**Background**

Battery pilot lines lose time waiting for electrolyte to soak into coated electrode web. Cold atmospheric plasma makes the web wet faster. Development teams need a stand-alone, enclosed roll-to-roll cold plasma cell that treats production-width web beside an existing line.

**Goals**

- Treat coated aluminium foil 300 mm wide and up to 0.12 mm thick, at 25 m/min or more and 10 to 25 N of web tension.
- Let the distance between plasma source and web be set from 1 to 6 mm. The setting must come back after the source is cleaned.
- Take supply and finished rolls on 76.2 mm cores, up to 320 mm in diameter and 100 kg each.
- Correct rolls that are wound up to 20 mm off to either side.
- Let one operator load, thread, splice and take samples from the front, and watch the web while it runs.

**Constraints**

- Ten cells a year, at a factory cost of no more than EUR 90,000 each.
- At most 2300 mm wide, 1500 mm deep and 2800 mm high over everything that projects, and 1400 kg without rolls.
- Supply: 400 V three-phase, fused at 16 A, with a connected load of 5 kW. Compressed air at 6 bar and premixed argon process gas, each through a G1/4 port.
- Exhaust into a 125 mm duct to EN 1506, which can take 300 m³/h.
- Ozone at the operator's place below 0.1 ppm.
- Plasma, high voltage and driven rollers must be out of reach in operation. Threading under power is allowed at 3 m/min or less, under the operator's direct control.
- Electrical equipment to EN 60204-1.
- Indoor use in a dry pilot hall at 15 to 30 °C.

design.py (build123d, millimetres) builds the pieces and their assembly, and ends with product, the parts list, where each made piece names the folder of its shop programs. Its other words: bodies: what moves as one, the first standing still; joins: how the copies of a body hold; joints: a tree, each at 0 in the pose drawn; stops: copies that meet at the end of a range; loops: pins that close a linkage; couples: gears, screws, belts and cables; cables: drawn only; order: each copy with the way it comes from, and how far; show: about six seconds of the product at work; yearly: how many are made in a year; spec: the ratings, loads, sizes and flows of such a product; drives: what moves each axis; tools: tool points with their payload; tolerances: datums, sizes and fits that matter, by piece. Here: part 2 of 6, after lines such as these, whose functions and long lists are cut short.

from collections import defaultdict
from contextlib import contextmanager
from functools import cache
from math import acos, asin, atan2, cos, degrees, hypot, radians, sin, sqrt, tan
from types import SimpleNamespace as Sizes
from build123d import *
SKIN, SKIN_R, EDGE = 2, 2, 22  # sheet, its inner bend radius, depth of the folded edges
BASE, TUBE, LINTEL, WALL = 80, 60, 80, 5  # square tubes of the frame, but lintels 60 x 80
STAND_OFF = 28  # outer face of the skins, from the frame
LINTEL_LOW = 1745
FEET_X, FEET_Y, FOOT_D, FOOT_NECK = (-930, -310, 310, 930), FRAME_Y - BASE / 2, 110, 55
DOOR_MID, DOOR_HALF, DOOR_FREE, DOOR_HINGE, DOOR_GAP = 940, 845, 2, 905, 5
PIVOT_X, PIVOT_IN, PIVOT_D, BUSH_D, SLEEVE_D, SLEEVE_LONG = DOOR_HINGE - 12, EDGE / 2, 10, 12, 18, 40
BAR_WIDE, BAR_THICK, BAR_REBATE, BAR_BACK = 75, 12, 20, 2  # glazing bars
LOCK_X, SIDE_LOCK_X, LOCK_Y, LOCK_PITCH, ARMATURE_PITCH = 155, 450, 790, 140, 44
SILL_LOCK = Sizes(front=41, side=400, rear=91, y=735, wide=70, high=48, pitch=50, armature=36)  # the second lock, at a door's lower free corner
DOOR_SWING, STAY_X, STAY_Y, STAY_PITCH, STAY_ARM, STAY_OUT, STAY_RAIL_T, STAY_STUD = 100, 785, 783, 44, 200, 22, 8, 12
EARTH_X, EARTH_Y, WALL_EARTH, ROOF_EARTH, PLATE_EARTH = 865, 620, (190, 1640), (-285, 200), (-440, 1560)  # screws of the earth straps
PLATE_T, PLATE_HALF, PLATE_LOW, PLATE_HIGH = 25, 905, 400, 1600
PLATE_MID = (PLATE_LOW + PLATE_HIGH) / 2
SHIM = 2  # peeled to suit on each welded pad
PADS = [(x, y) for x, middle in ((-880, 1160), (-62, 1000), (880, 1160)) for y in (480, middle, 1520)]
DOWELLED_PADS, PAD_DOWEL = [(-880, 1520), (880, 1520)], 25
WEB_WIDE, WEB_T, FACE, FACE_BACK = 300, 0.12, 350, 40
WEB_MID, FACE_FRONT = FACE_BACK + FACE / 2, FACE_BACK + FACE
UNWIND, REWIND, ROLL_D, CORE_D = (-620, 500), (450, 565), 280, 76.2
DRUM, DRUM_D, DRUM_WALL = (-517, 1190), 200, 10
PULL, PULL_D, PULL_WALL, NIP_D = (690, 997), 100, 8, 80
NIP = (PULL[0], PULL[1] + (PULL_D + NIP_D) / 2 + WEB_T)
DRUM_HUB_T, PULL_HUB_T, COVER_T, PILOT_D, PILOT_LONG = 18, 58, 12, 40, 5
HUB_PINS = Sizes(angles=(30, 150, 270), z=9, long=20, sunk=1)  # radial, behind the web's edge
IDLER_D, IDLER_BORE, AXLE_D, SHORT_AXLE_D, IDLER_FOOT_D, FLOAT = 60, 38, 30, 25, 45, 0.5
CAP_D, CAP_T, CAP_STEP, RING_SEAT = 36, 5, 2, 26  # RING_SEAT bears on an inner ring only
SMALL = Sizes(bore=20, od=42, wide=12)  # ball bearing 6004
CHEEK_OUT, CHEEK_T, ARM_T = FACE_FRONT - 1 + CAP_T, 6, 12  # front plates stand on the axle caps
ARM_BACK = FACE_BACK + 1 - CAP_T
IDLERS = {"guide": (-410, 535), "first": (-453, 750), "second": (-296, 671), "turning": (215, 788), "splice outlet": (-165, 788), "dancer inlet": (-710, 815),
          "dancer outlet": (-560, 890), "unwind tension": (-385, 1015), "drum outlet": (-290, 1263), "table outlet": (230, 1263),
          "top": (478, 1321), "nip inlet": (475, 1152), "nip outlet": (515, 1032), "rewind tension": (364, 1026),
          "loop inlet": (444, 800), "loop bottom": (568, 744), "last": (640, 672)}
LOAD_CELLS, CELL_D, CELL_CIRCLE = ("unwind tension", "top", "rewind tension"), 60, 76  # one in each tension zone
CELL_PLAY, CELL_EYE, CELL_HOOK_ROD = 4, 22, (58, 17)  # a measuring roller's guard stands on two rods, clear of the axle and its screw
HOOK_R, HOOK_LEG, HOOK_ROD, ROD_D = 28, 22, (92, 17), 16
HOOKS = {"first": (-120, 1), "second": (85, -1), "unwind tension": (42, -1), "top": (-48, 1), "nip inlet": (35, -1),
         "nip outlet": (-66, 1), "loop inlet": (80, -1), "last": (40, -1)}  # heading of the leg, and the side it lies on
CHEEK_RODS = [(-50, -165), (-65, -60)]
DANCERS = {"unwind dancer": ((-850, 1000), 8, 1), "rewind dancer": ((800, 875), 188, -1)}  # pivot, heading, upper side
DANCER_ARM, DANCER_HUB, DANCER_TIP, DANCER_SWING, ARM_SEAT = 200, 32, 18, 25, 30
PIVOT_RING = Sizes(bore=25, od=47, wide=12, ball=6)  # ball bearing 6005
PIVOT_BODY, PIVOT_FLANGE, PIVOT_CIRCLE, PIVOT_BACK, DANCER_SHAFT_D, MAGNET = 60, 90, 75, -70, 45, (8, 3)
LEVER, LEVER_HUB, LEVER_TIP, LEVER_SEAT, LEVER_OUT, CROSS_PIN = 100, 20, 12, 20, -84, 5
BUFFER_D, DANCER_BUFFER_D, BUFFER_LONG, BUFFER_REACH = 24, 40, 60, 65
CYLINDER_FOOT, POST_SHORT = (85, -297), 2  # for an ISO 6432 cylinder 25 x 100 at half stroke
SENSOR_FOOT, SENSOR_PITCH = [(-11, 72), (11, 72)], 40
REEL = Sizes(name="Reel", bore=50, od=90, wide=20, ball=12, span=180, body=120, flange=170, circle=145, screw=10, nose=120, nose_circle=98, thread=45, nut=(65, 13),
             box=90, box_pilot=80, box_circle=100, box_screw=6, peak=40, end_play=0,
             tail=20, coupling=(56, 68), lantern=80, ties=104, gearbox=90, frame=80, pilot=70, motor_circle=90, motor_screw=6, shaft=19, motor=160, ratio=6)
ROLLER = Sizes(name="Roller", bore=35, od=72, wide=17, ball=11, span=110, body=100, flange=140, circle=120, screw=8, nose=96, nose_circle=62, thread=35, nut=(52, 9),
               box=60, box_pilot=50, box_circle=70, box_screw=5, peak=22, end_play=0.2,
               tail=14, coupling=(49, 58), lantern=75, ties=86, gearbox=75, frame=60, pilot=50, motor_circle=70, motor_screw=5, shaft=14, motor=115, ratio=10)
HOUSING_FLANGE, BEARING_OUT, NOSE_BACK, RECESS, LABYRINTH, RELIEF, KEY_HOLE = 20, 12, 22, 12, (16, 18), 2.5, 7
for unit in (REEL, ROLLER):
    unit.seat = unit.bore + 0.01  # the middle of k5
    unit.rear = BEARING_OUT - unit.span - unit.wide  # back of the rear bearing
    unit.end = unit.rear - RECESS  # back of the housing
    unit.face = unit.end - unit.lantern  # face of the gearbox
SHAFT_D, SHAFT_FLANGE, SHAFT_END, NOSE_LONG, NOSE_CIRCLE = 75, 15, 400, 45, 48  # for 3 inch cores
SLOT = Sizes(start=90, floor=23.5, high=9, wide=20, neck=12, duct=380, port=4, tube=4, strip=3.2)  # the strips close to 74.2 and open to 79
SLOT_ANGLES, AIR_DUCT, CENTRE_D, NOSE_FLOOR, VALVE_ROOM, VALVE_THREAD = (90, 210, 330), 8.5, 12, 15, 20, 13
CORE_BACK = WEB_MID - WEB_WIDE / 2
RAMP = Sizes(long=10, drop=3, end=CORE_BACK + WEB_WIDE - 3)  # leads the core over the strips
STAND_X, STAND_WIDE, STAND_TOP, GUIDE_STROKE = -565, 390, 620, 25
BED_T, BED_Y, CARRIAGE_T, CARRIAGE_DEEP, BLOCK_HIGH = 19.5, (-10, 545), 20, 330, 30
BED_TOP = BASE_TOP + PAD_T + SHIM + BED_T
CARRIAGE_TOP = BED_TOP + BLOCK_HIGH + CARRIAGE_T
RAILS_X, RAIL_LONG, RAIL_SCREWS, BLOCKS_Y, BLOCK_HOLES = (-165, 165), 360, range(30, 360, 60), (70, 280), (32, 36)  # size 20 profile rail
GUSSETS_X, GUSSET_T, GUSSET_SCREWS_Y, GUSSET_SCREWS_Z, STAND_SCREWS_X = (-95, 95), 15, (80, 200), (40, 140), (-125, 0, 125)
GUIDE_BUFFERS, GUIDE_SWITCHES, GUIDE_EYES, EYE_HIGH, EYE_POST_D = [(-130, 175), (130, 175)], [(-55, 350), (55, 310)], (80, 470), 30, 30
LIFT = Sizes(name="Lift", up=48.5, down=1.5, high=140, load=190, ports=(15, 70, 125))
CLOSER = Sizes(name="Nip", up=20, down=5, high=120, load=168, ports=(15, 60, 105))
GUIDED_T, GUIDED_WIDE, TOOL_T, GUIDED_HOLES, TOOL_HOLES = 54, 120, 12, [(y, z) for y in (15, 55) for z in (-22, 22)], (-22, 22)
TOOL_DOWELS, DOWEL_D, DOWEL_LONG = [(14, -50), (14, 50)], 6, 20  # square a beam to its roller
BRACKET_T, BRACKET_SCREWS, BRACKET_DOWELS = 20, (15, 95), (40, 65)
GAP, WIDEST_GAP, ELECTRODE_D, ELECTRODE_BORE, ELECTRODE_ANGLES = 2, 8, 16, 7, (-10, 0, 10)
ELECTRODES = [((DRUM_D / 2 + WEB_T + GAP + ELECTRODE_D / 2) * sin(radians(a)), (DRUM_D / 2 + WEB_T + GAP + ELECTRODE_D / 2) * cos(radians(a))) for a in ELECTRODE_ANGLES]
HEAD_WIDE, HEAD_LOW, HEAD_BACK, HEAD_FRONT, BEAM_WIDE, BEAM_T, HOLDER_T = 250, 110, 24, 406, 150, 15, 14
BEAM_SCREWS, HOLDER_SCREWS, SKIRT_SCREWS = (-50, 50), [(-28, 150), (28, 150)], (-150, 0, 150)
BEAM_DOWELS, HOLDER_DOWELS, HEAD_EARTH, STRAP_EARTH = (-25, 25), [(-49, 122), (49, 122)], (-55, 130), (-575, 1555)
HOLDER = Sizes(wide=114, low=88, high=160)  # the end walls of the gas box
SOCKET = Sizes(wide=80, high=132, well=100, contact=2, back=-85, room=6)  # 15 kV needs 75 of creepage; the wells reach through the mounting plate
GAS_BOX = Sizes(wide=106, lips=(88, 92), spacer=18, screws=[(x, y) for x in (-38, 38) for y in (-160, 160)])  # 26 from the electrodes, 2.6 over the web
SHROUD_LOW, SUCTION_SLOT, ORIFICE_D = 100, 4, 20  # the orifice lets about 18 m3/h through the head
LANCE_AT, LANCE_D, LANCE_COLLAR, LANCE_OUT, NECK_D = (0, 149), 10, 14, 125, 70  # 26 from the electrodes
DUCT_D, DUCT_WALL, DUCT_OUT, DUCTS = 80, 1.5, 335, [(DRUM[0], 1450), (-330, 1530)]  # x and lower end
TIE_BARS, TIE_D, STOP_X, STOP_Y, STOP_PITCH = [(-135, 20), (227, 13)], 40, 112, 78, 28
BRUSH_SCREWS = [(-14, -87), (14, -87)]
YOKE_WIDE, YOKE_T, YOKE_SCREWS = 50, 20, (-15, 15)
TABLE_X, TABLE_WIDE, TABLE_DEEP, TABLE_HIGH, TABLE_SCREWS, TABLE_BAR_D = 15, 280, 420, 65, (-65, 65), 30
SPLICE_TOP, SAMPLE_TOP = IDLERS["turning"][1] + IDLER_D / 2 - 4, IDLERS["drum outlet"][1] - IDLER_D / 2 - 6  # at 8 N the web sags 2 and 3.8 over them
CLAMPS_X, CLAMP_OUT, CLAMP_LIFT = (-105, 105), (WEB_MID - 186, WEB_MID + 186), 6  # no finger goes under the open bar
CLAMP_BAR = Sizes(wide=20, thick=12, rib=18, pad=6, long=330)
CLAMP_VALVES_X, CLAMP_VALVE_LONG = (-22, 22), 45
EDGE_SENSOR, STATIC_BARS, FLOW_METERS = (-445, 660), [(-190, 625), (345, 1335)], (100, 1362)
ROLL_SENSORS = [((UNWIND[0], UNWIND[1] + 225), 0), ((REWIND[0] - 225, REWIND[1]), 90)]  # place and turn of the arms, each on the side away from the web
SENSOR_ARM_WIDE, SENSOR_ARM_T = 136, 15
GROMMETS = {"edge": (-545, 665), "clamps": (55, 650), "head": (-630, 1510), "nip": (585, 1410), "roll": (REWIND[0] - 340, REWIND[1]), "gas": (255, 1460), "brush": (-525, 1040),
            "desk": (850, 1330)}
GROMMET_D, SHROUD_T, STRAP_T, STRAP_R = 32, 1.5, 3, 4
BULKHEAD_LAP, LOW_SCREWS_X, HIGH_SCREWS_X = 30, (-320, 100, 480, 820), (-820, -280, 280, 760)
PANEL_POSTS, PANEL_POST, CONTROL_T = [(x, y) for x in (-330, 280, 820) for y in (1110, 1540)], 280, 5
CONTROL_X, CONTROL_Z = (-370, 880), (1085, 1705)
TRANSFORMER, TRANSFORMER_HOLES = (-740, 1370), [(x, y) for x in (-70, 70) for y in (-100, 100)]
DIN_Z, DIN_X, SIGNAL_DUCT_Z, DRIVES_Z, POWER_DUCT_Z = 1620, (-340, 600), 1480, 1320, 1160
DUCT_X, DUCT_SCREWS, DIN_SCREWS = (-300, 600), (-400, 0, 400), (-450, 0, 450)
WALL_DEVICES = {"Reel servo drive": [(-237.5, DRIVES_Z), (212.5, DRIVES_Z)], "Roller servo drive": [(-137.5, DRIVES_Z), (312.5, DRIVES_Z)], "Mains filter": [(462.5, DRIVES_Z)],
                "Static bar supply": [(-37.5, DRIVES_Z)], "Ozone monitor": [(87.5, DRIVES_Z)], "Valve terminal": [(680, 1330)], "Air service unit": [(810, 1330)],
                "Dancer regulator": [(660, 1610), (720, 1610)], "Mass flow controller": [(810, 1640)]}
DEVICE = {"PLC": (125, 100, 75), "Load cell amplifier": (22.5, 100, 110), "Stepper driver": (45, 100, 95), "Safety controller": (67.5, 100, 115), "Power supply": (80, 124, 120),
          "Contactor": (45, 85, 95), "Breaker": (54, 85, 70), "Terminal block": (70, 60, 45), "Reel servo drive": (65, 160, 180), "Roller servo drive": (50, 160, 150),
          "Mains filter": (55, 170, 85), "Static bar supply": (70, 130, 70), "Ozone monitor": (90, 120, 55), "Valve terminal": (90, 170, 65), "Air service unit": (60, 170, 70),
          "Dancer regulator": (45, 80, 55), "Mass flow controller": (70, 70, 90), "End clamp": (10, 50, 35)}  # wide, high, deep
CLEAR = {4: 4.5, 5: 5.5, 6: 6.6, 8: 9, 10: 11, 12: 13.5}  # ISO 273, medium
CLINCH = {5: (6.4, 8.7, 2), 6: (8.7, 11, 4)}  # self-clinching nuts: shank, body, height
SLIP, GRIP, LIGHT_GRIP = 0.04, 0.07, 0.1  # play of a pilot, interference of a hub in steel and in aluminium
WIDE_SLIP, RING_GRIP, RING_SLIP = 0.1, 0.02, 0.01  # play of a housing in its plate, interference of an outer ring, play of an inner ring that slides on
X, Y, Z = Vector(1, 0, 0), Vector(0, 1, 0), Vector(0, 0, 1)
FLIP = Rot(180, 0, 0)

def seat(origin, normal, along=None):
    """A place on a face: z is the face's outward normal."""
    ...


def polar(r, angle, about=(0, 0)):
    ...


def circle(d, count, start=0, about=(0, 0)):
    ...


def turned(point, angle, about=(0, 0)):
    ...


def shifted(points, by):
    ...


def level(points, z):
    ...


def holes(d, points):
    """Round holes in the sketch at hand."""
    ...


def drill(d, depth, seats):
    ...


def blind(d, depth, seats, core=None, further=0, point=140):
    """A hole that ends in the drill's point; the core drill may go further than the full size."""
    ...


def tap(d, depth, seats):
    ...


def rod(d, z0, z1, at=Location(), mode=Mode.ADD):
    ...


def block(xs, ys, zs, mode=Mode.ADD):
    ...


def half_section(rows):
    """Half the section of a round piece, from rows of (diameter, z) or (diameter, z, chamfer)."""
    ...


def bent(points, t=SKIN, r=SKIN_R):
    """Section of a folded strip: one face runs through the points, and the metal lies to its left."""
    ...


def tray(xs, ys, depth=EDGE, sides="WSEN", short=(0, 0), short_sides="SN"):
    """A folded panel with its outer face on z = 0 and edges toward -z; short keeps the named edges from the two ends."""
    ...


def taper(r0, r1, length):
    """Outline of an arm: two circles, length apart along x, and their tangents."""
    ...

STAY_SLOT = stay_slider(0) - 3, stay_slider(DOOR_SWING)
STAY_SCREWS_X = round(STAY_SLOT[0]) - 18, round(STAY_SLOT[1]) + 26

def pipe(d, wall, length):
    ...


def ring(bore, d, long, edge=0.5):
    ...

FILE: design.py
# ---------------------------------------------------------------- mounting plate
def hook_rod(name, at=HOOK_ROD):
    heading, side = HOOKS[name]
    return turned((at[0], side * at[1]), heading, IDLERS[name])


def on_dancer(name, points):
    pivot, heading, side = DANCERS[name]
    return [turned((x, side * y), heading, pivot) for x, y in points]


def bracket_foot(roller, cylinder):
    """Where a cylinder bracket's lower edge meets the plate."""
    return roller[0] + (GUIDED_T + BRACKET_T) / 2, roller[1] + cylinder.load + TOOL_T + cylinder.up + 2


LEVER_FLANK = degrees(acos((LEVER_HUB - LEVER_TIP) / LEVER))
BUFFER_AT = turned(polar(BUFFER_REACH, LEVER_FLANK - 90, polar(LEVER_HUB + DANCER_BUFFER_D / 2, LEVER_FLANK)), DANCER_SWING)
BUFFERS = [BUFFER_AT, (BUFFER_AT[0], -BUFFER_AT[1])]
GUARD_RODS = [hook_rod(name) for name in HOOKS if name not in LOAD_CELLS]
CELL_RODS = [hook_rod(name, at) for name in HOOKS if name in LOAD_CELLS for at in (HOOK_ROD, CELL_HOOK_ROD)] + shifted(CHEEK_RODS, IDLERS["rewind tension"])
BRACKET_FEET = [bracket_foot(DRUM, LIFT), bracket_foot(NIP, CLOSER)]
PAD_PINS, BRACKET_PINS = shifted(DOWELLED_PADS, (0, -PAD_DOWEL)), [(x, y + up) for x, y in BRACKET_FEET for up in BRACKET_DOWELS]
TABLE_BOLTS = [(TABLE_X + x, top - TABLE_HIGH / 2) for top in (SPLICE_TOP, SAMPLE_TOP) for x in TABLE_SCREWS]
ROLL_SENSOR_FOOT, EDGE_SENSOR_FOOT, FLOW_METER_FOOT, STATIC_BAR_FOOT = [(x, SENSOR_ARM_T / 2) for x in (-45, 45)], [(-14, 0), (14, 0)], [(-115, 0), (115, 0)], [(0, 0)]
EDGE_SENSOR_TURN = 27


@cache
def make_mounting_plate():
    with BuildPart() as plate:
        with BuildSketch(Plane.XY.shift_origin((0, -PLATE_MID, 0))) as outline:
            with Locations((0, PLATE_MID)):
                Rectangle(2 * PLATE_HALF, PLATE_HIGH - PLATE_LOW)
            with Locations((STAND_X, STAND_TOP + 5)):
                Rectangle(STAND_WIDE + 10, STAND_TOP, align=(Align.CENTER, Align.MAX), mode=Mode.SUBTRACT)
            fillet([v for v in outline.vertices() if abs(v.Y - STAND_TOP - 5) < 1], 12)
            with Locations((DRUM[0], DRUM[1] + HOLDER.low - SOCKET.room)):
                RectangleRounded(SOCKET.wide + 2 * SOCKET.room, SOCKET.high - HOLDER.low + LIFT.up + 2 * SOCKET.room, 8, align=(Align.CENTER, Align.MIN), mode=Mode.SUBTRACT)
            sizes = defaultdict(list)
            sizes[CLEAR[12]] += PADS
            sizes[10] += PAD_PINS
            for name, at in IDLERS.items():
                if name in LOAD_CELLS:
                    sizes[CELL_D + 1] += [at]
                    sizes[6] += circle(CELL_CIRCLE, 4, 45, at)
                elif name != "guide":
                    sizes[SMALL.bore] += [at]
            for unit, at in ((REEL, REWIND), (ROLLER, DRUM), (ROLLER, PULL)):
                sizes[unit.body] += [at]
                sizes[unit.screw] += circle(unit.circle, 6, 30, at)
            for name, (at, _, _) in DANCERS.items():
                sizes[PIVOT_BODY] += [at]
                sizes[6] += on_dancer(name, circle(PIVOT_CIRCLE, 4) + SENSOR_FOOT)
                sizes[10] += on_dancer(name, BUFFERS)
                sizes[CLEAR[6]] += on_dancer(name, [CYLINDER_FOOT])
            for foot in BRACKET_FEET:
                sizes[CLEAR[10]] += shifted([(0, y) for y in BRACKET_SCREWS], foot)
            sizes[8] += BRACKET_PINS
            sizes[CLEAR[10]] += shifted(TIE_BARS, DRUM) + PANEL_POSTS + TABLE_BOLTS
            sizes[CLEAR[8]] += STATIC_BARS
            sizes[CLEAR[6]] += GUARD_RODS + CELL_RODS + [turned(p, EDGE_SENSOR_TURN, EDGE_SENSOR) for p in EDGE_SENSOR_FOOT]
            sizes[6] += shifted(BRUSH_SCREWS + [(STOP_X + k * STOP_PITCH / 2, STOP_Y) for k in (-1, 1)], DRUM) + shifted(FLOW_METER_FOOT, FLOW_METERS)
            sizes[CLEAR[8]] += [turned(p, turn, at) for at, turn in ROLL_SENSORS for p in ROLL_SENSOR_FOOT]
            sizes[6] += [PLATE_EARTH, STRAP_EARTH]
            sizes[6] += [(x, PLATE_LOW + BULKHEAD_LAP / 2) for x in LOW_SCREWS_X] + [(x, PLATE_HIGH - BULKHEAD_LAP / 2) for x in HIGH_SCREWS_X]
            sizes[8] += shifted(TRANSFORMER_HOLES, TRANSFORMER)
            sizes[GROMMET_D] += GROMMETS.values()
            for d, points in sizes.items():
                holes(d, points)
        extrude(amount=-PLATE_T)
    return plate.part


# ---------------------------------------------------------------- spindle units
def spindle_housing(u):
    """The outer rings carry a standing load, and slide into H7 bores."""
    bore, pilot, shoulder = u.od, u.body - WIDE_SLIP, u.rear + u.wide + u.end_play
    with BuildPart() as housing:
        revolve(half_section([(bore, HOUSING_FLANGE, 1), (u.flange, HOUSING_FLANGE, 1), (u.flange, 0, 1), (pilot, 0), (pilot, -PLATE_T), (u.body - 2, -PLATE_T - 3),
                              (u.body - 2, u.end, 1), (bore, u.end, 1), (bore, shoulder), (u.od - 8, shoulder), (u.od - 8, BEARING_OUT - u.wide), (bore, BEARING_OUT - u.wide)]), Axis.Z)
        drill(CLEAR[u.screw], HOUSING_FLANGE, level(circle(u.circle, 6, 30), HOUSING_FLANGE))
        drill(CLEAR[u.screw] + 6, u.screw, level(circle(u.circle, 6, 30), HOUSING_FLANGE))
        tap(6, 17, [Pos(x, y, u.end) * FLIP for x, y in circle(u.ties, 4, 45)])
        drill(KEY_HOLE, u.body / 2, [seat((0, u.body / 2, u.rear - RECESS / 2), Y)])  # a key reaches the locknut's grub screws
    return housing.part


def spindle_waist(u):
    """The bearings slide freely between their two seats."""
    front, rear = BEARING_OUT - u.wide - 2, u.rear + u.wide + 2
    return [(u.seat, front), (u.bore - 0.6, front - 2), (u.bore - 0.6, rear + 2), (u.seat, rear)]


def spindle(u):
    """The grooved collar runs in the housing's mouth as a labyrinth."""
    collar, nut_end, tail_end, relief = u.od - 1, u.rear - u.nut[1] - 3, u.end - 32, u.thread - RELIEF
    groove = [(collar, LABYRINTH[1]), (collar - 4, LABYRINTH[1]), (collar - 4, LABYRINTH[0]), (collar, LABYRINTH[0])]
    with BuildPart() as shaft:
        revolve(half_section([(0, FACE_BACK + PILOT_LONG), (PILOT_D - SLIP, FACE_BACK + PILOT_LONG, 0.5), (PILOT_D - SLIP, FACE_BACK), (u.nose, FACE_BACK, 1), (u.nose, NOSE_BACK, 1),
                              (collar, NOSE_BACK), *groove, (collar, BEARING_OUT + 2), (u.bore + 10, BEARING_OUT + 2), (u.bore + 10, BEARING_OUT),
                              (u.seat, BEARING_OUT), *spindle_waist(u), (u.seat, u.rear + 2, 0.5),
                              (relief, u.rear + 2), (relief, u.rear - 1), (u.thread, u.rear - 1), (u.thread, nut_end, 1), (u.tail, nut_end), (u.tail, tail_end, 0.5), (0, tail_end)]), Axis.Z)
        bolts = level(circle(u.nose_circle, 6), FACE_BACK)
        if u is ROLLER:
            tap(8, 14, bolts)
        else:
            drill(8, FACE_BACK - NOSE_BACK, bolts)  # M8
    return shaft.part


def lantern(u):
    bore, spigot, recess = u.od - 14, u.od - SLIP, 6 - u.lantern
    with BuildPart() as tube_:
        revolve(half_section([(bore, 4, 0.5), (spigot, 4, 0.5), (spigot, 0), (u.body - 2, 0, 0.5), (u.body - 2, -u.lantern, 0.5), (u.box_pilot, -u.lantern, 0.5), (u.box_pilot, recess), (bore, recess)]), Axis.Z)
        drill(7, u.lantern, level(circle(u.ties, 4, 45), 0))
        tap(u.box_screw, 13, [Pos(x, y, -u.lantern) * FLIP for x, y in circle(u.box_circle, 4)])
        for z in (-15, 1 - u.coupling[1]):  # a key reaches the coupling's clamp screws
            drill(16, u.body / 2, [seat((*polar(u.body / 2, 22.5), z), (*polar(1, 22.5), 0), Z)])
    return tube_.part


@cache
def make_reel_housing():
    return spindle_housing(REEL)


@cache
def make_roller_housing():
    return spindle_housing(ROLLER)


@cache
def make_reel_spindle():
    return spindle(REEL)


@cache
def make_roller_spindle():
    return spindle(ROLLER)


@cache
def make_bearing_spacer():
    """The locknut draws both inner rings tight against it."""
    return ring(ROLLER.bore + 0.3, 44, ROLLER.span - ROLLER.wide)


@cache
def make_reel_lantern():
    return lantern(REEL)


@cache
def make_roller_lantern():
    return lantern(ROLLER)


@cache
def make_expanding_shaft():
    flange = FACE_BACK + SHAFT_FLANGE
    with BuildPart() as shaft:
        revolve(half_section([(0, FACE_BACK + PILOT_LONG + 1), (PILOT_D, FACE_BACK + PILOT_LONG + 1), (PILOT_D, FACE_BACK, 0.5), (REEL.nose, FACE_BACK, 1), (REEL.nose, flange, 1),
                              (SHAFT_D + 7, flange), (SHAFT_D + 7, CORE_BACK), (SHAFT_D, CORE_BACK), (SHAFT_D, SHAFT_END, 0.5), (CENTRE_D, SHAFT_END),
                              (0, SHAFT_END - CENTRE_D / 2 / tan(radians(30)))]), Axis.Z)
        drill(CLEAR[8], SHAFT_FLANGE, level(circle(REEL.nose_circle, 6), flange))
        tap(6, 14, level(circle(NOSE_CIRCLE, 3, 30), SHAFT_END))
        blind(10, VALVE_THREAD, [Pos(0, 0, SHAFT_END)], AIR_DUCT, SHAFT_END - SLOT.duct + 6 - VALVE_THREAD)  # M10, for the valve
        for angle in SLOT_ANGLES:
            floor = Plane((*polar(SLOT.floor, angle), SHAFT_END), x_dir=Z, z_dir=(*polar(1, angle), 0))
            for wide, high in ((SLOT.wide, SLOT.high), (SLOT.neck, SHAFT_D / 2)):
                with BuildSketch(floor):
                    SlotCenterToCenter(2 * (SHAFT_END - SLOT.start), wide)
                extrude(amount=high, mode=Mode.SUBTRACT)
            drill(SLOT.port, SLOT.floor, [floor.location * Pos(SLOT.duct - SHAFT_END, 0)])
    return shaft.part


@cache
def make_shaft_nose():
    with BuildPart() as nose:
        revolve(half_section([(VALVE_ROOM, 0), (SHAFT_D, 0, 0.5), (SHAFT_D, NOSE_FLOOR), (SHAFT_D - 10, NOSE_LONG), (VALVE_ROOM, NOSE_LONG)]), Axis.Z)
        drill(CLEAR[6], NOSE_LONG, level(circle(NOSE_CIRCLE, 3, 30), NOSE_LONG))
        drill(11, NOSE_LONG - NOSE_FLOOR, level(circle(NOSE_CIRCLE, 3, 30), NOSE_LONG))
    return nose.part


STRIP_PLAY, STRIP_WIDE = 0.45, SLOT.neck - 0.4  # play at each end; the acetal grows 0.03 a kelvin
STRIP_START = STRIP_PLAY - (SLOT.neck - STRIP_WIDE) / 2
STRIP_LONG = SHAFT_END - SLOT.start - STRIP_START - STRIP_PLAY
STRIP_HIGH = sqrt((CORE_D / 2) ** 2 - (STRIP_WIDE / 2) ** 2) - SLOT.floor - SLOT.tube  # as pushed against the core


def tongue(wide, high):
    """Lies in a slot of the expanding shaft, with a round end at the origin."""
    block((0, STRIP_LONG), (-wide / 2, wide / 2), (0, high))
    rod(wide, 0, high)


@cache
def make_gripping_strip():
    """In front of its ramp it always stays inside the shaft."""
    foot, low = RAMP.end - SLOT.start, STRIP_HIGH - RAMP.drop
    with BuildPart() as strip:
        tongue(SLOT.wide - 0.4, SLOT.strip)
        tongue(STRIP_WIDE, STRIP_HIGH)
        with BuildSketch(Plane.XZ):
            Polygon((foot - RAMP.long, STRIP_HIGH), (foot, low), (STRIP_LONG, low), (STRIP_LONG, STRIP_HIGH), align=None)
        extrude(amount=STRIP_WIDE, both=True, mode=Mode.SUBTRACT)
    return strip.part


DRUM_SEAT, PULL_SEAT = DRUM_D - 2 * DRUM_WALL + 2, PULL_D - 2 * PULL_WALL + 2


def hub_pins(r):
    return [seat((*polar(r, angle), HUB_PINS.z), (*polar(1, angle), 0), Z) for angle in HUB_PINS.angles]


def roller_shell(d, wall, seat_, hub):
    """Three radial pins, in holes reamed after pressing, keep it driven and centred on its hub when it grows warm."""
    bore = d - 2 * wall
    with BuildPart() as shell:
        revolve(half_section([(seat_, 0, 0.5), (d, 0, 1), (d, FACE, 1), (seat_, FACE, 0.5), (seat_, FACE - COVER_T), (bore, FACE - COVER_T), (bore, hub), (seat_, hub)]), Axis.Z)
        drill(CROSS_PIN, wall, hub_pins(d / 2))
    return shell.part


def roller_hub(d, long):
    with BuildPart() as hub:
        revolve(half_section([(PILOT_D, 0, 0.5), (d, 0, 0.5), (d, long, 1), (PILOT_D, long, 0.5)]), Axis.Z)
        drill(CLEAR[8], long, level(circle(ROLLER.nose_circle, 6), long))
        blind(CROSS_PIN, 15, hub_pins(d / 2), point=118)
    return hub.part


def roller_cover(d):
    """A puller screws into its middle."""
    with BuildPart() as cover:
        revolve(half_section([(10, 0), (d, 0, 1), (d, COVER_T, 0.5), (10, COVER_T)]), Axis.Z)
    return cover.part


@cache
def make_treatment_drum():
    return roller_shell(DRUM_D, DRUM_WALL, DRUM_SEAT, DRUM_HUB_T)  # a bare, earthed roll: the electrodes carry the barrier


@cache
def make_drum_hub():
    return roller_hub(DRUM_SEAT + LIGHT_GRIP, DRUM_HUB_T)


@cache
def make_drum_cover():
    return roller_cover(DRUM_SEAT + LIGHT_GRIP)


@cache
def make_pull_roller():
    return roller_shell(PULL_D, PULL_WALL, PULL_SEAT, PULL_HUB_T)


@cache
def make_pull_roller_hub():
    return roller_hub(PULL_SEAT + GRIP, PULL_HUB_T)


@cache
def make_pull_roller_cover():
    return roller_cover(PULL_SEAT + GRIP)


# ---------------------------------------------------------------- idlers
INNER_BACK, INNER_FRONT = FACE_BACK + 1 + SMALL.wide, FACE_FRONT - 1 - SMALL.wide  # the axle's shoulders


@cache
def make_idler_tube():
    """The front bearing floats in its deeper seat."""
    back, front, tight = INNER_BACK - FACE_BACK, INNER_FRONT - FACE_BACK - FLOAT, SMALL.od - RING_GRIP
    with BuildPart() as idler:
        revolve(half_section([(tight, 0, 0.5), (IDLER_D, 0, 1), (IDLER_D, FACE, 1), (SMALL.od, FACE, 0.5), (SMALL.od, front), (IDLER_BORE, front), (IDLER_BORE, back), (tight, back)]), Axis.Z)
    return idler.part


def axle(tail, d):
    shoulder = [(d - RING_SEAT) / 2] * (d > RING_SEAT)
    front, seat_end = FACE_FRONT - 1.5, FACE_BACK + 1.5
    back = [(SMALL.bore - SLIP, tail, 0.5), (SMALL.bore - SLIP, seat_end - 2), (SMALL.bore, seat_end - 1)] if tail < 0 else [(SMALL.bore, tail, 0.5)]
    with BuildPart() as shaft:
        revolve(half_section([(0, tail), *back, (SMALL.bore, INNER_BACK), (d, INNER_BACK, *shoulder), (d, INNER_FRONT, *shoulder), (SMALL.bore, INNER_FRONT), (SMALL.bore, front, 0.5), (0, front)]), Axis.Z)
        tap(8, 20, [Pos(0, 0, front), Pos(0, 0, tail) * FLIP])
    return shaft.part


@cache
def make_idler_axle():
    return axle(2 - PLATE_T, AXLE_D)


@cache
def make_short_axle():
    return axle(FACE_BACK + 1.5, SHORT_AXLE_D)


@cache
def make_idler_foot():
    with BuildPart() as foot:
        revolve(half_section([(SMALL.bore, 0, 0.5), (IDLER_FOOT_D, 0, 0.5), (IDLER_FOOT_D, FACE_BACK - 3, 1), (RING_SEAT, FACE_BACK - 3), (RING_SEAT, FACE_BACK + 1), (SMALL.bore, FACE_BACK + 1, 0.5)]), Axis.Z)
    return foot.part


@cache
def make_axle_cap():
    with BuildPart() as cap:
        revolve(half_section([(CLEAR[8], 0), (RING_SEAT, 0), (RING_SEAT, CAP_STEP), (CAP_D, CAP_STEP), (CAP_D, CAP_T, 0.5), (CLEAR[8], CAP_T)]), Axis.Z)
    return cap.part


def guard_hook(eye, rods):
    with BuildPart() as hook:
        with BuildSketch() as outline:
            Circle(HOOK_R)
            with Locations((0, HOOK_R)):
                Rectangle(HOOK_ROD[0] + HOOK_LEG / 2, HOOK_LEG, align=(Align.MIN, Align.MAX))
            fillet([v for v in outline.vertices() if v.X > 1], 5)
            holes(eye, [(0, 0)])
            holes(CLEAR[6], rods)
        extrude(amount=CHEEK_T / 2, both=True)
    return hook.part


@cache
def make_guard_hook():
    return guard_hook(CLEAR[8], [HOOK_ROD])


@cache
def make_cell_guard_hook():
    return guard_hook(CELL_EYE, [HOOK_ROD, CELL_HOOK_ROD])


@cache
def make_guard_cheek():
    with BuildPart() as cheek:
        with BuildSketch() as outline:
            Polygon((-85, 36), (-85, -185), (-30, -185), (-30, -110), (32, -20), (32, 36), align=None)
            fillet(outline.vertices(), 14)
            holes(CELL_EYE, [(0, 0)])
            holes(CLEAR[6], CHEEK_RODS)
        extrude(amount=CHEEK_T)
    return cheek.part


def pillar(d, long, thread, depth):
    with BuildPart() as piece:
        revolve(half_section([(0, 0), (d, 0, 0.5), (d, long, 0.5), (0, long)]), Axis.Z)
        tap(thread, depth, [Pos(0, 0, long), FLIP])
    return piece.part


@cache
def make_guard_rod():
    return pillar(ROD_D, CHEEK_OUT, 6, 17)


@cache
def make_cell_guard_rod():
    return pillar(ROD_D, CHEEK_OUT + CELL_PLAY, 6, 17)


@cache
def make_tie_bar():
    return pillar(TIE_D, CHEEK_OUT, 10, 23)


@cache
def make_table_bar():
    return pillar(TABLE_BAR_D, TABLE_DEEP - 2 * SKIN, 10, 23)


@cache
def make_panel_post():
    return pillar(25, PANEL_POST, 10, 23)


# ---------------------------------------------------------------- dancers
@cache
def make_dancer_housing():
    back, bore = PIVOT_BACK + 1 + PIVOT_RING.wide, PIVOT_RING.od - RING_GRIP
    with BuildPart() as housing:
        revolve(half_section([(bore, ARM_T, 0.5), (PIVOT_FLANGE, ARM_T, 1), (PIVOT_FLANGE, 0, 0.5), (PIVOT_BODY - WIDE_SLIP, 0), (PIVOT_BODY - WIDE_SLIP, PIVOT_BACK, 1), (bore, PIVOT_BACK, 0.5),
                              (bore, back), (IDLER_BORE, back), (IDLER_BORE, -1), (bore, -1)]), Axis.Z)
        drill(CLEAR[6], ARM_T, level(circle(PIVOT_CIRCLE, 4), ARM_T))
    return housing.part


PINS_OUT = (CHEEK_OUT + ARM_T / 2, ARM_BACK - ARM_T / 2, LEVER_OUT + ARM_T / 2)


@cache
def make_dancer_shaft():
    """Austenitic, so that it leaves the magnet's field to the sensor. It slides into both inner rings by hand."""
    arm_seat, ring_seat, end, front = ARM_SEAT - SLIP, PIVOT_RING.bore - RING_SLIP, LEVER_OUT - 6, CHEEK_OUT + ARM_T + 4
    with BuildPart() as shaft:
        revolve(half_section([(0, end), (LEVER_SEAT - SLIP, end, 0.5), (LEVER_SEAT - SLIP, PIVOT_BACK - 1), (ring_seat, PIVOT_BACK - 1, 0.5), (ring_seat, PIVOT_RING.wide - 1),
                              (arm_seat, PIVOT_RING.wide - 1, 0.5), (arm_seat, ARM_BACK), (DANCER_SHAFT_D, ARM_BACK, 0.5), (DANCER_SHAFT_D, CHEEK_OUT, 0.5),
                              (arm_seat, CHEEK_OUT), (arm_seat, front, 0.5), (0, front)]), Axis.Z)
        drill(CROSS_PIN, ARM_SEAT + 2, [seat((0, ARM_SEAT / 2 + 1, z), Y) for z in PINS_OUT])
        drill(MAGNET[0] + 0.1, MAGNET[1], [Pos(0, 0, end) * FLIP])  # the sensor's magnet
    return shaft.part


@cache
def make_dancer_arm():
    with BuildPart() as arm:
        with BuildSketch():
            add(taper(DANCER_HUB, DANCER_TIP, DANCER_ARM))
            holes(ARM_SEAT, [(0, 0)])
            holes(CLEAR[8], [(DANCER_ARM, 0)])
        extrude(amount=ARM_T)
        drill(CROSS_PIN, 2 * DANCER_HUB + 2, [seat((0, DANCER_HUB + 1, ARM_T / 2), Y)])
    return arm.part


@cache
def make_dancer_lever():
    with BuildPart() as lever:
        with BuildSketch():
            add(taper(LEVER_HUB, LEVER_TIP, LEVER))
            holes(LEVER_SEAT, [(0, 0)])
            holes(8, [(LEVER, 0)])
        extrude(amount=ARM_T)
        drill(CROSS_PIN, 2 * LEVER_HUB + 2, [seat((0, LEVER_HUB + 1, ARM_T / 2), Y)])
    return lever.part


@cache
def make_lever_spacer():
    return pipe(ARM_SEAT, (ARM_SEAT - PIVOT_RING.bore - 0.2) / 2, PIVOT_BACK + 1 - LEVER_OUT - ARM_T - 0.2)  # leaves the bearings end play


@cache
def make_cylinder_post():
    return pillar(25, -LEVER_OUT - PLATE_T - POST_SHORT, 6, 17)


SENSOR_RISE = 72


@cache
def make_sensor_bracket():
    """z = 0 on the back of the plate."""
    with BuildPart() as bracket:
        extrude(Plane.YZ * bent([(-30, SENSOR_RISE - STRAP_T), (48, SENSOR_RISE - STRAP_T), (48, 0), (84, 0)], STRAP_T, STRAP_R), 20, both=True)
        drill(CLEAR[6], STRAP_T, level(SENSOR_FOOT, STRAP_T))
        drill(16, STRAP_T, [Pos(0, 0, SENSOR_RISE)])
        drill(CLEAR[5], STRAP_T, [Pos(0, k * SENSOR_PITCH / 2, SENSOR_RISE) for k in (-1, 1)])
    return bracket.part


# ---------------------------------------------------------------- unwind stand
@cache
def make_stand_plate():
    """Origin on the middle of its lower front edge."""
    reel, idler = shifted([UNWIND, IDLERS["guide"]], (-STAND_X, -CARRIAGE_TOP))
    with BuildPart() as stand:
        with BuildSketch() as outline:
            Rectangle(STAND_WIDE, STAND_TOP - CARRIAGE_TOP, align=(Align.CENTER, Align.MIN))
            fillet(outline.vertices().group_by(Axis.Y)[-1], 10)
            holes(REEL.body, [reel])
            holes(REEL.screw, circle(REEL.circle, 6, 30, reel))
            holes(SMALL.bore, [idler])
            holes(CLEAR[8], [(x, z) for x in GUSSETS_X for z in GUSSET_SCREWS_Z])
        extrude(amount=-PLATE_T)
        tap(8, 18, [seat((x, 0, -PLATE_T / 2), -Y) for x in STAND_SCREWS_X])
    return stand.part


BLOCK_SCREWS = [(x + i * BLOCK_HOLES[0] / 2, y + k * BLOCK_HOLES[1] / 2) for x in RAILS_X for y in BLOCKS_Y for i in (-1, 1) for k in (-1, 1)]
CARRIAGE_SCREWS = [(x, PLATE_T / 2) for x in STAND_SCREWS_X] + [(x, y) for x in GUSSETS_X for y in GUSSET_SCREWS_Y]


@cache
def make_guide_carriage():
    with BuildPart() as carriage:
        with BuildSketch():
            RectangleRounded(STAND_WIDE, CARRIAGE_DEEP, 5, align=(Align.CENTER, Align.MIN))
            with Locations(*GUIDE_BUFFERS):
                SlotOverall(BUFFER_D + 2 * GUIDE_STROKE, BUFFER_D + 2, rotation=90, mode=Mode.SUBTRACT)
            holes(CLEAR[5], BLOCK_SCREWS)
            holes(CLEAR[8], CARRIAGE_SCREWS)
            holes(10, [(0, GUIDE_EYES[0])])
        extrude(amount=-CARRIAGE_T)
    return carriage.part


@cache
def make_stand_gusset():
    with BuildPart() as gusset:
        with BuildSketch() as outline:
            Polygon((PLATE_T, 0), (240, 0), (240, 35), (PLATE_T + 40, 175), (PLATE_T, 175), align=None)
            fillet([v for v in outline.vertices() if v.X > PLATE_T + 1 and v.Y > 1], 15)
        extrude(amount=GUSSET_T / 2, both=True)
        tap(8, 18, [seat((y, 0, 0), -Y) for y in GUSSET_SCREWS_Y] + [seat((PLATE_T, z, 0), -X) for z in GUSSET_SCREWS_Z])
    return gusset.part

@cache
def make_short_eye_post():
    return ring(CLEAR[10], EYE_POST_D, EYE_HIGH)


@cache
def make_long_eye_post():
    return ring(CLEAR[10], EYE_POST_D, EYE_HIGH + CARRIAGE_TOP - BED_TOP)


# ---------------------------------------------------------------- plasma head and nip
@cache
def make_cylinder_bracket():
    """x runs out from the plate, y up."""
    with BuildPart() as bracket:
        with BuildSketch() as outline:
            Polygon((0, 0), (WEB_MID + 40, 0), (WEB_MID + 40, 72), (50, 110), (0, 110), align=None)
            fillet([v for v in outline.vertices() if v.X > 1], 10)
            holes(CLEAR[8], [(WEB_MID + z, y) for y, z in GUIDED_HOLES])
        extrude(amount=BRACKET_T / 2, both=True)
        tap(10, 23, [seat((0, y, 0), -X) for y in BRACKET_SCREWS])
        blind(8, 18, [seat((0, y, 0), -X) for y in BRACKET_DOWELS])
    return bracket.part


@cache
def make_head_beam():
    """y runs toward the plate; z = 0 is its top."""
    half = (HEAD_FRONT - HEAD_BACK) / 2
    with BuildPart() as beam:
        with BuildSketch():
            Rectangle(BEAM_WIDE, 2 * half)
            holes(CLEAR[8], [(0, y) for y in TOOL_HOLES])
            holes(DOWEL_D, TOOL_DOWELS)
            holes(ORIFICE_D, [(0, WEB_MID - DUCT_OUT)])
            holes(LANCE_D + 1, [(LANCE_AT[0], WEB_MID - LANCE_OUT)])
            holes(5, [*GAS_BOX.screws, HEAD_EARTH])
        extrude(amount=-BEAM_T)
        drill(NECK_D, 10, [Pos(0, WEB_MID - DUCT_OUT)])
        tap(6, 16, [seat((x, k * half, -BEAM_T / 2), Y * k) for x in BEAM_SCREWS for k in (-1, 1)])
        blind(DOWEL_D, DOWEL_LONG / 2 + 2, [seat((x, k * half, -BEAM_T / 2), Y * k) for x in BEAM_DOWELS for k in (-1, 1)])
        tap(5, 12, [seat((k * BEAM_WIDE / 2, y, -BEAM_T / 2), X * k) for y in SKIRT_SCREWS for k in (-1, 1)])
    return beam.part


@cache
def make_head_end_plate():
    half, ear = HEAD_WIDE / 2, 45
    with BuildPart() as plate:
        with BuildSketch() as outline:
            block_high = LIFT.load - HEAD_LOW
            with Locations((0, HEAD_LOW)):
                Rectangle(HEAD_WIDE, block_high, align=(Align.CENTER, Align.MIN))
            with Locations(*[(k * (half - ear / 2), HEAD_LOW) for k in (-1, 1)]):
                Rectangle(ear, block_high + 12, align=(Align.CENTER, Align.MIN))
            fillet([v for v in outline.vertices() if abs(v.Y - LIFT.load) < 1], 7)
            fillet([v for v in outline.vertices() if v.Y > LIFT.load + 11 or v.Y < HEAD_LOW + 1], 4)
            holes(14, [(k * (half - ear / 2), LIFT.load - 25) for k in (-1, 1)])  # for lifting hooks
            holes(CLEAR[6], [(x, LIFT.load - BEAM_T / 2) for x in BEAM_SCREWS] + HOLDER_SCREWS)
            holes(DOWEL_D, [(x, LIFT.load - BEAM_T / 2) for x in BEAM_DOWELS] + HOLDER_DOWELS)
        extrude(amount=ARM_T)
    return plate.part


@cache
def make_head_back_plate():
    """The end plate with a notch for the high-voltage contact."""
    with BuildPart() as plate:
        add(make_head_end_plate())
        with BuildSketch():
            with Locations((0, HEAD_LOW)):
                RectangleRounded(SOCKET.wide + 3, 2 * (SOCKET.high - HEAD_LOW) + 3, 8)
        extrude(amount=ARM_T, mode=Mode.SUBTRACT)
    return plate.part


def holder_outline():
    with BuildSketch() as outline:
        with Locations((0, HOLDER.low)):
            RectangleRounded(HOLDER.wide, HOLDER.high - HOLDER.low, 6, align=(Align.CENTER, Align.MIN))
        holes(LANCE_D + 1, [LANCE_AT])
        holes(6, HOLDER_SCREWS)
        holes(DOWEL_D, HOLDER_DOWELS)
    return outline.sketch


@cache
def make_electrode_holder():
    """Carries the electrodes' dead front ends, where the cooling air leaves."""
    with BuildPart() as holder:
        with BuildSketch():
            add(holder_outline())
            holes(ELECTRODE_D + WIDE_SLIP, ELECTRODES)
        extrude(amount=HOLDER_T)
    return holder.part


GAS_BOX_TOP = LIFT.load - BEAM_T - GAS_BOX.spacer


@cache
def make_gas_box():
    """Holds the gas round the electrodes; it leaves only under the two lips, along the web."""
    side = GAS_BOX.wide / 2 + SHROUD_T
    with BuildPart() as box:
        section = bent([(side, GAS_BOX.lips[1]), (side, GAS_BOX_TOP), (-side, GAS_BOX_TOP), (-side, GAS_BOX.lips[0])], SHROUD_T, SHROUD_T)
        extrude(section, (HEAD_FRONT - HEAD_BACK) / 2 - HOLDER_T - 0.5, both=True)
        drill(CLEAR[5], SHROUD_T, [seat((x, GAS_BOX_TOP, z), Y) for x, z in GAS_BOX.screws])
        drill(LANCE_COLLAR + 1, SHROUD_T, [seat((LANCE_AT[0], GAS_BOX_TOP, LANCE_OUT - WEB_MID), Y)])
    return box.part


@cache
def make_head_shroud():
    """With the gas box's wall it forms a suction slot, outside the discharge."""
    side = BEAM_WIDE / 2 + SHROUD_T
    with BuildPart() as skirt:
        section = bent([(GAS_BOX.wide / 2 + SHROUD_T + SUCTION_SLOT, SHROUD_LOW), (side, SHROUD_LOW), (side, LIFT.load)], SHROUD_T, SHROUD_T)
        extrude(section, (HEAD_FRONT - HEAD_BACK) / 2 - 0.5, both=True)
        drill(CLEAR[5], SHROUD_T, [seat((side, LIFT.load - BEAM_T / 2, z), X) for z in SKIRT_SCREWS])
    return skirt.part


@cache
def make_exhaust_neck():
    with BuildPart() as neck:
        revolve(half_section([(NECK_D - 4, 0), (NECK_D + LIGHT_GRIP, 0, 0.5), (NECK_D + LIGHT_GRIP, 12), (NECK_D - 0.5, 14), (NECK_D - 0.5, 130, 0.5), (NECK_D - 4, 130)]), Axis.Z)
    return neck.part


@cache
def make_stop_bridge():
    """Carries the front gap stop; origin on the drum's axis."""
    x, y = TIE_BARS[1]
    with BuildPart() as bridge:
        with BuildSketch() as outline:
            Polygon((-155, 2), (115, 2), (115, -12), (x + 18, y - 14), (x + 18, y + 14), (115, 58), (115, 32), (-STOP_X + 24, 32),
                    (-STOP_X + 24, STOP_Y + 12), (-STOP_X - 24, STOP_Y + 12), (-STOP_X - 24, 38), (-155, 38), align=None)
            fillet(outline.vertices(), 5)
            holes(CLEAR[10], TIE_BARS)
            holes(6, [(-STOP_X + k * STOP_PITCH / 2, STOP_Y) for k in (-1, 1)])
        extrude(amount=CHEEK_T)
    return bridge.part


STOP_T, STOP_AXIS = 29, 15


@cache
def make_stop_block():
    with BuildPart() as stop:
        with BuildSketch():
            RectangleRounded(44, 20, 2)
            holes(CLEAR[6], [(k * STOP_PITCH / 2, 0) for k in (-1, 1)])
        extrude(amount=STOP_T)
        drill(12, 20, [seat((0, 10, STOP_AXIS), Y)])
    return stop.part


@cache
def make_nip_hanger():
    with BuildPart() as hanger:
        with BuildSketch() as outline:
            Circle(HOOK_R)
            Rectangle(26, CLOSER.load, align=(Align.CENTER, Align.MIN))
            with Locations((0, CLOSER.load)):
                Rectangle(YOKE_WIDE + 6, 48, align=(Align.CENTER, Align.MAX))
            fillet([v for v in outline.vertices() if v.Y > 1], 7)
            holes(CLEAR[8], [(0, 0)])
            holes(CLEAR[6], [(x, CLOSER.load - YOKE_T / 2) for x in YOKE_SCREWS])
        extrude(amount=ARM_T)
    return hanger.part


@cache
def make_nip_beam():
    half = (CHEEK_OUT - ARM_BACK) / 2
    with BuildPart() as beam:
        with BuildSketch():
            Rectangle(2 * half, YOKE_WIDE)
            holes(CLEAR[8], [(x, 0) for x in TOOL_HOLES])
            holes(DOWEL_D, [(z, x) for x, z in TOOL_DOWELS])
        extrude(amount=-YOKE_T)
        tap(6, 16, [seat((k * half, y, -YOKE_T / 2), X * k) for y in YOKE_SCREWS for k in (-1, 1)])
    return beam.part


@cache
def make_nip_sleeve():
    """Its bore leaves a bond line of 0.15; the outside is trued on its core."""
    return pipe(NIP_D, (NIP_D - IDLER_D - 0.3) / 2, FACE - 10)


# ---------------------------------------------------------------- tables and brackets
def table():
    """Origin on the rear top edge; y runs toward the plate."""
    tray((-TABLE_WIDE / 2, TABLE_WIDE / 2), (-TABLE_DEEP, 0), TABLE_HIGH)
    drill(CLEAR[10], SKIN, [seat((x, y, -TABLE_HIGH / 2), way) for x in TABLE_SCREWS for y, way in ((0, Y), (-TABLE_DEEP, -Y))])


@cache
def make_splice_table():
    with BuildPart() as piece:
        table()
        drill(16.3, SKIN, level([(x, -out) for x in CLAMPS_X for out in CLAMP_OUT], 0))
        drill(12.3, SKIN, [seat((x, -TABLE_DEEP, -TABLE_HIGH / 2), -Y) for x in CLAMP_VALVES_X])
        with BuildSketch():
            with Locations((0, -WEB_MID)):
                SlotOverall(WEB_WIDE + 30, 3, rotation=90)  # guides the knife
        extrude(amount=-SKIN, mode=Mode.SUBTRACT)
    return piece.part


@cache
def make_sample_table():
    with BuildPart() as piece:
        table()
    return piece.part


@cache
def make_clamp_bar():
    """y runs up from the shoulders of the two piston rods."""
    b, pitch = CLAMP_BAR, CLAMP_OUT[1] - CLAMP_OUT[0]
    with BuildPart() as bar:
        with BuildSketch() as outline:
            Rectangle(pitch + b.wide, b.thick, align=(Align.CENTER, Align.MIN))
            Rectangle(b.long, b.rib, align=(Align.CENTER, Align.MAX))
            fillet([v for v in outline.vertices() if abs(v.Y) < 1 and abs(v.X) < pitch / 2], 7)
        extrude(amount=b.wide / 2, both=True)
        drill(6, b.thick, [seat((k * pitch / 2, b.thick, 0), Y) for k in (-1, 1)])
    return bar.part


@cache
def make_clamp_pad():
    with BuildPart() as pad:
        with BuildSketch():
            RectangleRounded(CLAMP_BAR.long, CLAMP_BAR.wide, 2)
        extrude(amount=CLAMP_BAR.pad)
    return pad.part


@cache
def make_roll_sensor_arm():
    """z = 0 faces the roll; y runs toward the plate."""
    with BuildPart() as arm:
        with BuildSketch() as outline:
            Rectangle(SENSOR_ARM_WIDE, FACE_FRONT, align=(Align.CENTER, Align.MAX))
            fillet(outline.vertices().group_by(Axis.Y)[0], 10)
            holes(18.5, [(0, -WEB_MID)])
        extrude(amount=SENSOR_ARM_T)
        tap(8, 18, [seat((x, 0, z), Y) for x, z in ROLL_SENSOR_FOOT])
    return arm.part


def device_screws(name):
    return [(0, k * (DEVICE[name][1] / 2 + 8)) for k in (-1, 1)]


@cache
def make_control_panel():
    """Seen from the front: x and y as on the mounting plate; the devices stand on its back."""
    with BuildPart() as panel:
        with BuildSketch():
            with Locations((sum(CONTROL_X) / 2, sum(CONTROL_Z) / 2)):
                RectangleRounded(CONTROL_X[1] - CONTROL_X[0], CONTROL_Z[1] - CONTROL_Z[0], 8)
            holes(CLEAR[10], PANEL_POSTS)
            holes(5, [(sum(DIN_X) / 2 + x, DIN_Z) for x in DIN_SCREWS] + [(sum(DUCT_X) / 2 + x, z) for x in DUCT_SCREWS for z in (SIGNAL_DUCT_Z, POWER_DUCT_Z)])
            holes(5, [p for name, spots in WALL_DEVICES.items() for at in spots for p in shifted(device_screws(name), at)])
        extrude(amount=-CONTROL_T)
    return panel.part


# ---------------------------------------------------------------- standard parts
def socket(across, top, depth):
    with BuildSketch(Plane.XY.offset(top)) as key:
        RegularPolygon(across / 2, 6, major_radius=False)
    extrude(key.sketch, -depth, mode=Mode.SUBTRACT)


@cache
def make_cap_screw(d, long):
    head, key = {5: (8.5, 4), 6: (10, 5), 8: (13, 6), 10: (16, 8), 12: (18, 10)}[d]
    with BuildPart() as screw:
        revolve(half_section([(0, -long), (d, -long, 0.6), (d, 0), (head, 0), (head, d, d / 10), (0, d)]), Axis.Z)
        socket(key, d, 0.55 * d)
    return screw.part


@cache
def make_button_screw(d, long):
    head, high, key = {5: (9.5, 2.75, 3), 6: (10.5, 3.3, 4)}[d]
    with BuildPart() as screw:
        revolve(half_section([(0, -long), (d, -long, 0.6), (d, 0), (head, 0), (head, 0.5), (0.85 * head, 0.6 * high), (0.5 * head, high), (0, high)]), Axis.Z)
        socket(key, high, 0.6 * high)
    return screw.part


@cache
def make_shim():
    with BuildPart() as shim:
        with BuildSketch():
            RectangleRounded(35, 35, 2)
            with Locations((0, 15)):
                SlotCenterToCenter(30, 13, rotation=90, mode=Mode.SUBTRACT)
        extrude(amount=SHIM)
    return shim.part


@cache
def make_shoulder_screw(d, long):
    """ISO 7379."""
    stud, stud_long, head, high, key = {8: (6, 11, 13, 5.5, 4), 10: (8, 13, 16, 7, 5)}[d]
    with BuildPart() as screw:
        revolve(half_section([(0, -stud_long), (stud, -stud_long, 0.6), (stud, 0), (d, 0), (d, long), (head, long), (head, long + high, 0.6), (0, long + high)]), Axis.Z)
        socket(key, long + high, 0.6 * high)
    return screw.part


def hexagon(across, z0, z1):
    with BuildSketch(Plane.XY.offset(z0)) as flats:
        RegularPolygon(across / 2, 6, major_radius=False)
    extrude(flats.sketch, z1 - z0)


@cache
def make_nut(d, across, high):
    with BuildPart() as nut:
        hexagon(across, 0, high)
        drill(d, high, [Pos(0, 0, high)])
    return nut.part


@cache
def make_clinch_nut(d):
    shank, body, high = CLINCH[d]
    with BuildPart() as nut:
        revolve(half_section([(d, -0.9), (shank, -0.9), (shank, 0), (body, 0), (body, high), (d, high)]), Axis.Z)
    return nut.part


@cache
def make_pin(d, long):
    with BuildPart() as pin:
        revolve(half_section([(0, 0), (d, 0, d / 10), (d, long, d / 10), (0, long)]), Axis.Z)
    return pin.part


@cache
def make_bearing_ring(bore, od, wide, inner, ball=0):
    split = bore + 0.35 * (od - bore) - 0.7
    seat_, back, row = (bore, split, ball) if inner else (od, split + 0.6, ball + 0.1)
    low, high = (wide - row) / 2, (wide + row) / 2
    track = [(back, low), (back + ball, low), (back + ball, high), (back, high)] if ball else []
    with BuildPart() as race:
        revolve(half_section([(seat_, 0, 0.5), (back, 0), *track, (back, wide), (seat_, wide, 0.5)]), Axis.Z)
    return race.part


@cache
def make_locknut(d, od, high):
    with BuildPart() as nut:
        revolve(half_section([(d, 0), (od - 5, 0), (od, -2.5), (od, -high), (d, -high)]), Axis.Z)
        with PolarLocations(od / 2, 4):
            Box(5, 6, 3 * high, mode=Mode.SUBTRACT)
    return nut.part


@cache
def make_grommet(wall):
    with BuildPart() as grommet:
        revolve(half_section([(26, -wall - 2), (GROMMET_D + 2, -wall - 2), (GROMMET_D + 2, -wall), (GROMMET_D, -wall), (GROMMET_D, 0), (38, 0), (38, 3, 1), (26, 3)]), Axis.Z)
    return grommet.part


# ---------------------------------------------------------------- bought parts of the cabinet
@cache
def make_levelling_foot():
    with BuildPart() as foot:
        revolve(half_section([(0, 0), (FOOT_D, 0, 1), (FOOT_D, 17, 2), (44, 19), (30, 26), (20, 26), (20, 135, 1.5), (0, 135)]), Axis.Z)
        hexagon(27, 26, FOOT_NECK)
    return foot.part


@cache
def make_pivot_bush():
    with BuildPart() as bush:
        revolve(half_section([(PIVOT_D + 0.2, -1), (SLEEVE_D, -1), (SLEEVE_D, 0), (BUSH_D + GRIP, 0), (BUSH_D + GRIP, 19, 0.3), (PIVOT_D + 0.2, 19)]), Axis.Z)
    return bush.part


@cache
def make_pivot_pin():
    with BuildPart() as pin:
        revolve(half_section([(0, -3), (14, -3, 1), (14, 0), (PIVOT_D - 0.05, 0), (PIVOT_D - 0.05, 40, 1), (0, 40)]), Axis.Z)
    return pin.part


STAY_DROP = STAY_RAIL_T + 6  # the arm's underside, below the lintel


@cache
def make_stay_rail():
    """Hangs under the lintel: z = 0 is its top, x as on the door."""
    with BuildPart() as rail:
        block((STAY_SCREWS_X[0] - 9, STAY_SCREWS_X[1] + 9), (-12, 12), (-STAY_RAIL_T, 0))
        with BuildSketch(Plane.XY.offset(-STAY_RAIL_T)):
            with Locations((sum(STAY_SLOT) / 2 - 0.05, 0)):
                SlotCenterToCenter(STAY_SLOT[1] - STAY_SLOT[0] - 0.1, STAY_STUD + 0.2)
        extrude(amount=STAY_RAIL_T - 1.5, mode=Mode.SUBTRACT)
        drill(CLEAR[5], STAY_RAIL_T, [Pos(x, 0) for x in STAY_SCREWS_X])
    return rail.part


@cache
def make_stay_arm():
    with BuildPart() as arm:
        with BuildSketch():
            with Locations((STAY_ARM / 2, 0)):
                SlotCenterToCenter(STAY_ARM, 20)
            holes(10.1, [(0, 0)])
        extrude(amount=5)
        rod(STAY_STUD, 5, STAY_DROP - 2, Pos(STAY_ARM, 0))
    return arm.part


@cache
def make_stay_bracket():
    """Origin between its two screws; x runs in from the door."""
    arm = LINTEL_LOW - STAY_DROP - DOOR_MID - STAY_Y
    with BuildPart() as bracket:
        block((0, 5), (-STAY_PITCH / 2 - 9, STAY_PITCH / 2 + 9), (-8, arm - 1))
        block((0, STAY_OUT + 11), (-12, 12), (arm - 7, arm - 1))
        rod(14, arm - 1, arm - 0.1, Pos(STAY_OUT, 0))
        rod(10, arm - 1, arm + 7, Pos(STAY_OUT, 0))
        rod(14, arm + 5.1, arm + 7, Pos(STAY_OUT, 0))
        drill(CLEAR[5], 5, [seat((5, k * STAY_PITCH / 2, 0), X) for k in (-1, 1)])
    return bracket.part


LOCK_FACE, LOCK_GRIP = STAND_OFF - SKIN - BAR_THICK, 38  # the armature's thickness, and a lock's height under its screws


@cache
def make_guard_lock():
    """Hangs under the lintel: z = 0 is its top, and its magnet faces -y."""
    with BuildPart() as lock:
        block((-86, 86), (-TUBE / 2, 15), (-LOCK_GRIP, 0))
        with BuildSketch():
            with GridLocations(LOCK_PITCH, 0, 2, 1):
                SlotCenterToCenter(4, CLEAR[5], rotation=90)  # set to the shut door
        extrude(amount=-LOCK_GRIP, mode=Mode.SUBTRACT)
        rod(12, 15, 27, seat((0, 0, -19), Y))
    return lock.part


@cache
def make_sill_lock():
    """Stands on the base: z = 0 is its foot, and its magnet faces -y."""
    s = SILL_LOCK
    with BuildPart() as lock:
        block((-s.wide / 2, s.wide / 2), (-TUBE / 2, 15), (0, s.high))
        with BuildSketch():
            with GridLocations(s.pitch, 0, 2, 1):
                SlotCenterToCenter(4, CLEAR[5], rotation=90)  # set to the shut door
        extrude(amount=s.high, mode=Mode.SUBTRACT)
        drill(14, s.high - LOCK_GRIP, [Pos(k * s.pitch / 2, 0, s.high) for k in (-1, 1)])
        rod(12, 15, 27, seat((0, 0, s.high / 2), Y))
    return lock.part


@cache
def make_lock_armature(long, pitch):
    with BuildPart() as armature:
        block((-long / 2, long / 2), (-13, 13), (0, LOCK_FACE))
        for d, depth in ((CLEAR[5], LOCK_FACE), (10, 7)):
            drill(d, depth, [Pos(k * pitch / 2, 0, LOCK_FACE) for k in (-1, 1)])
    return armature.part
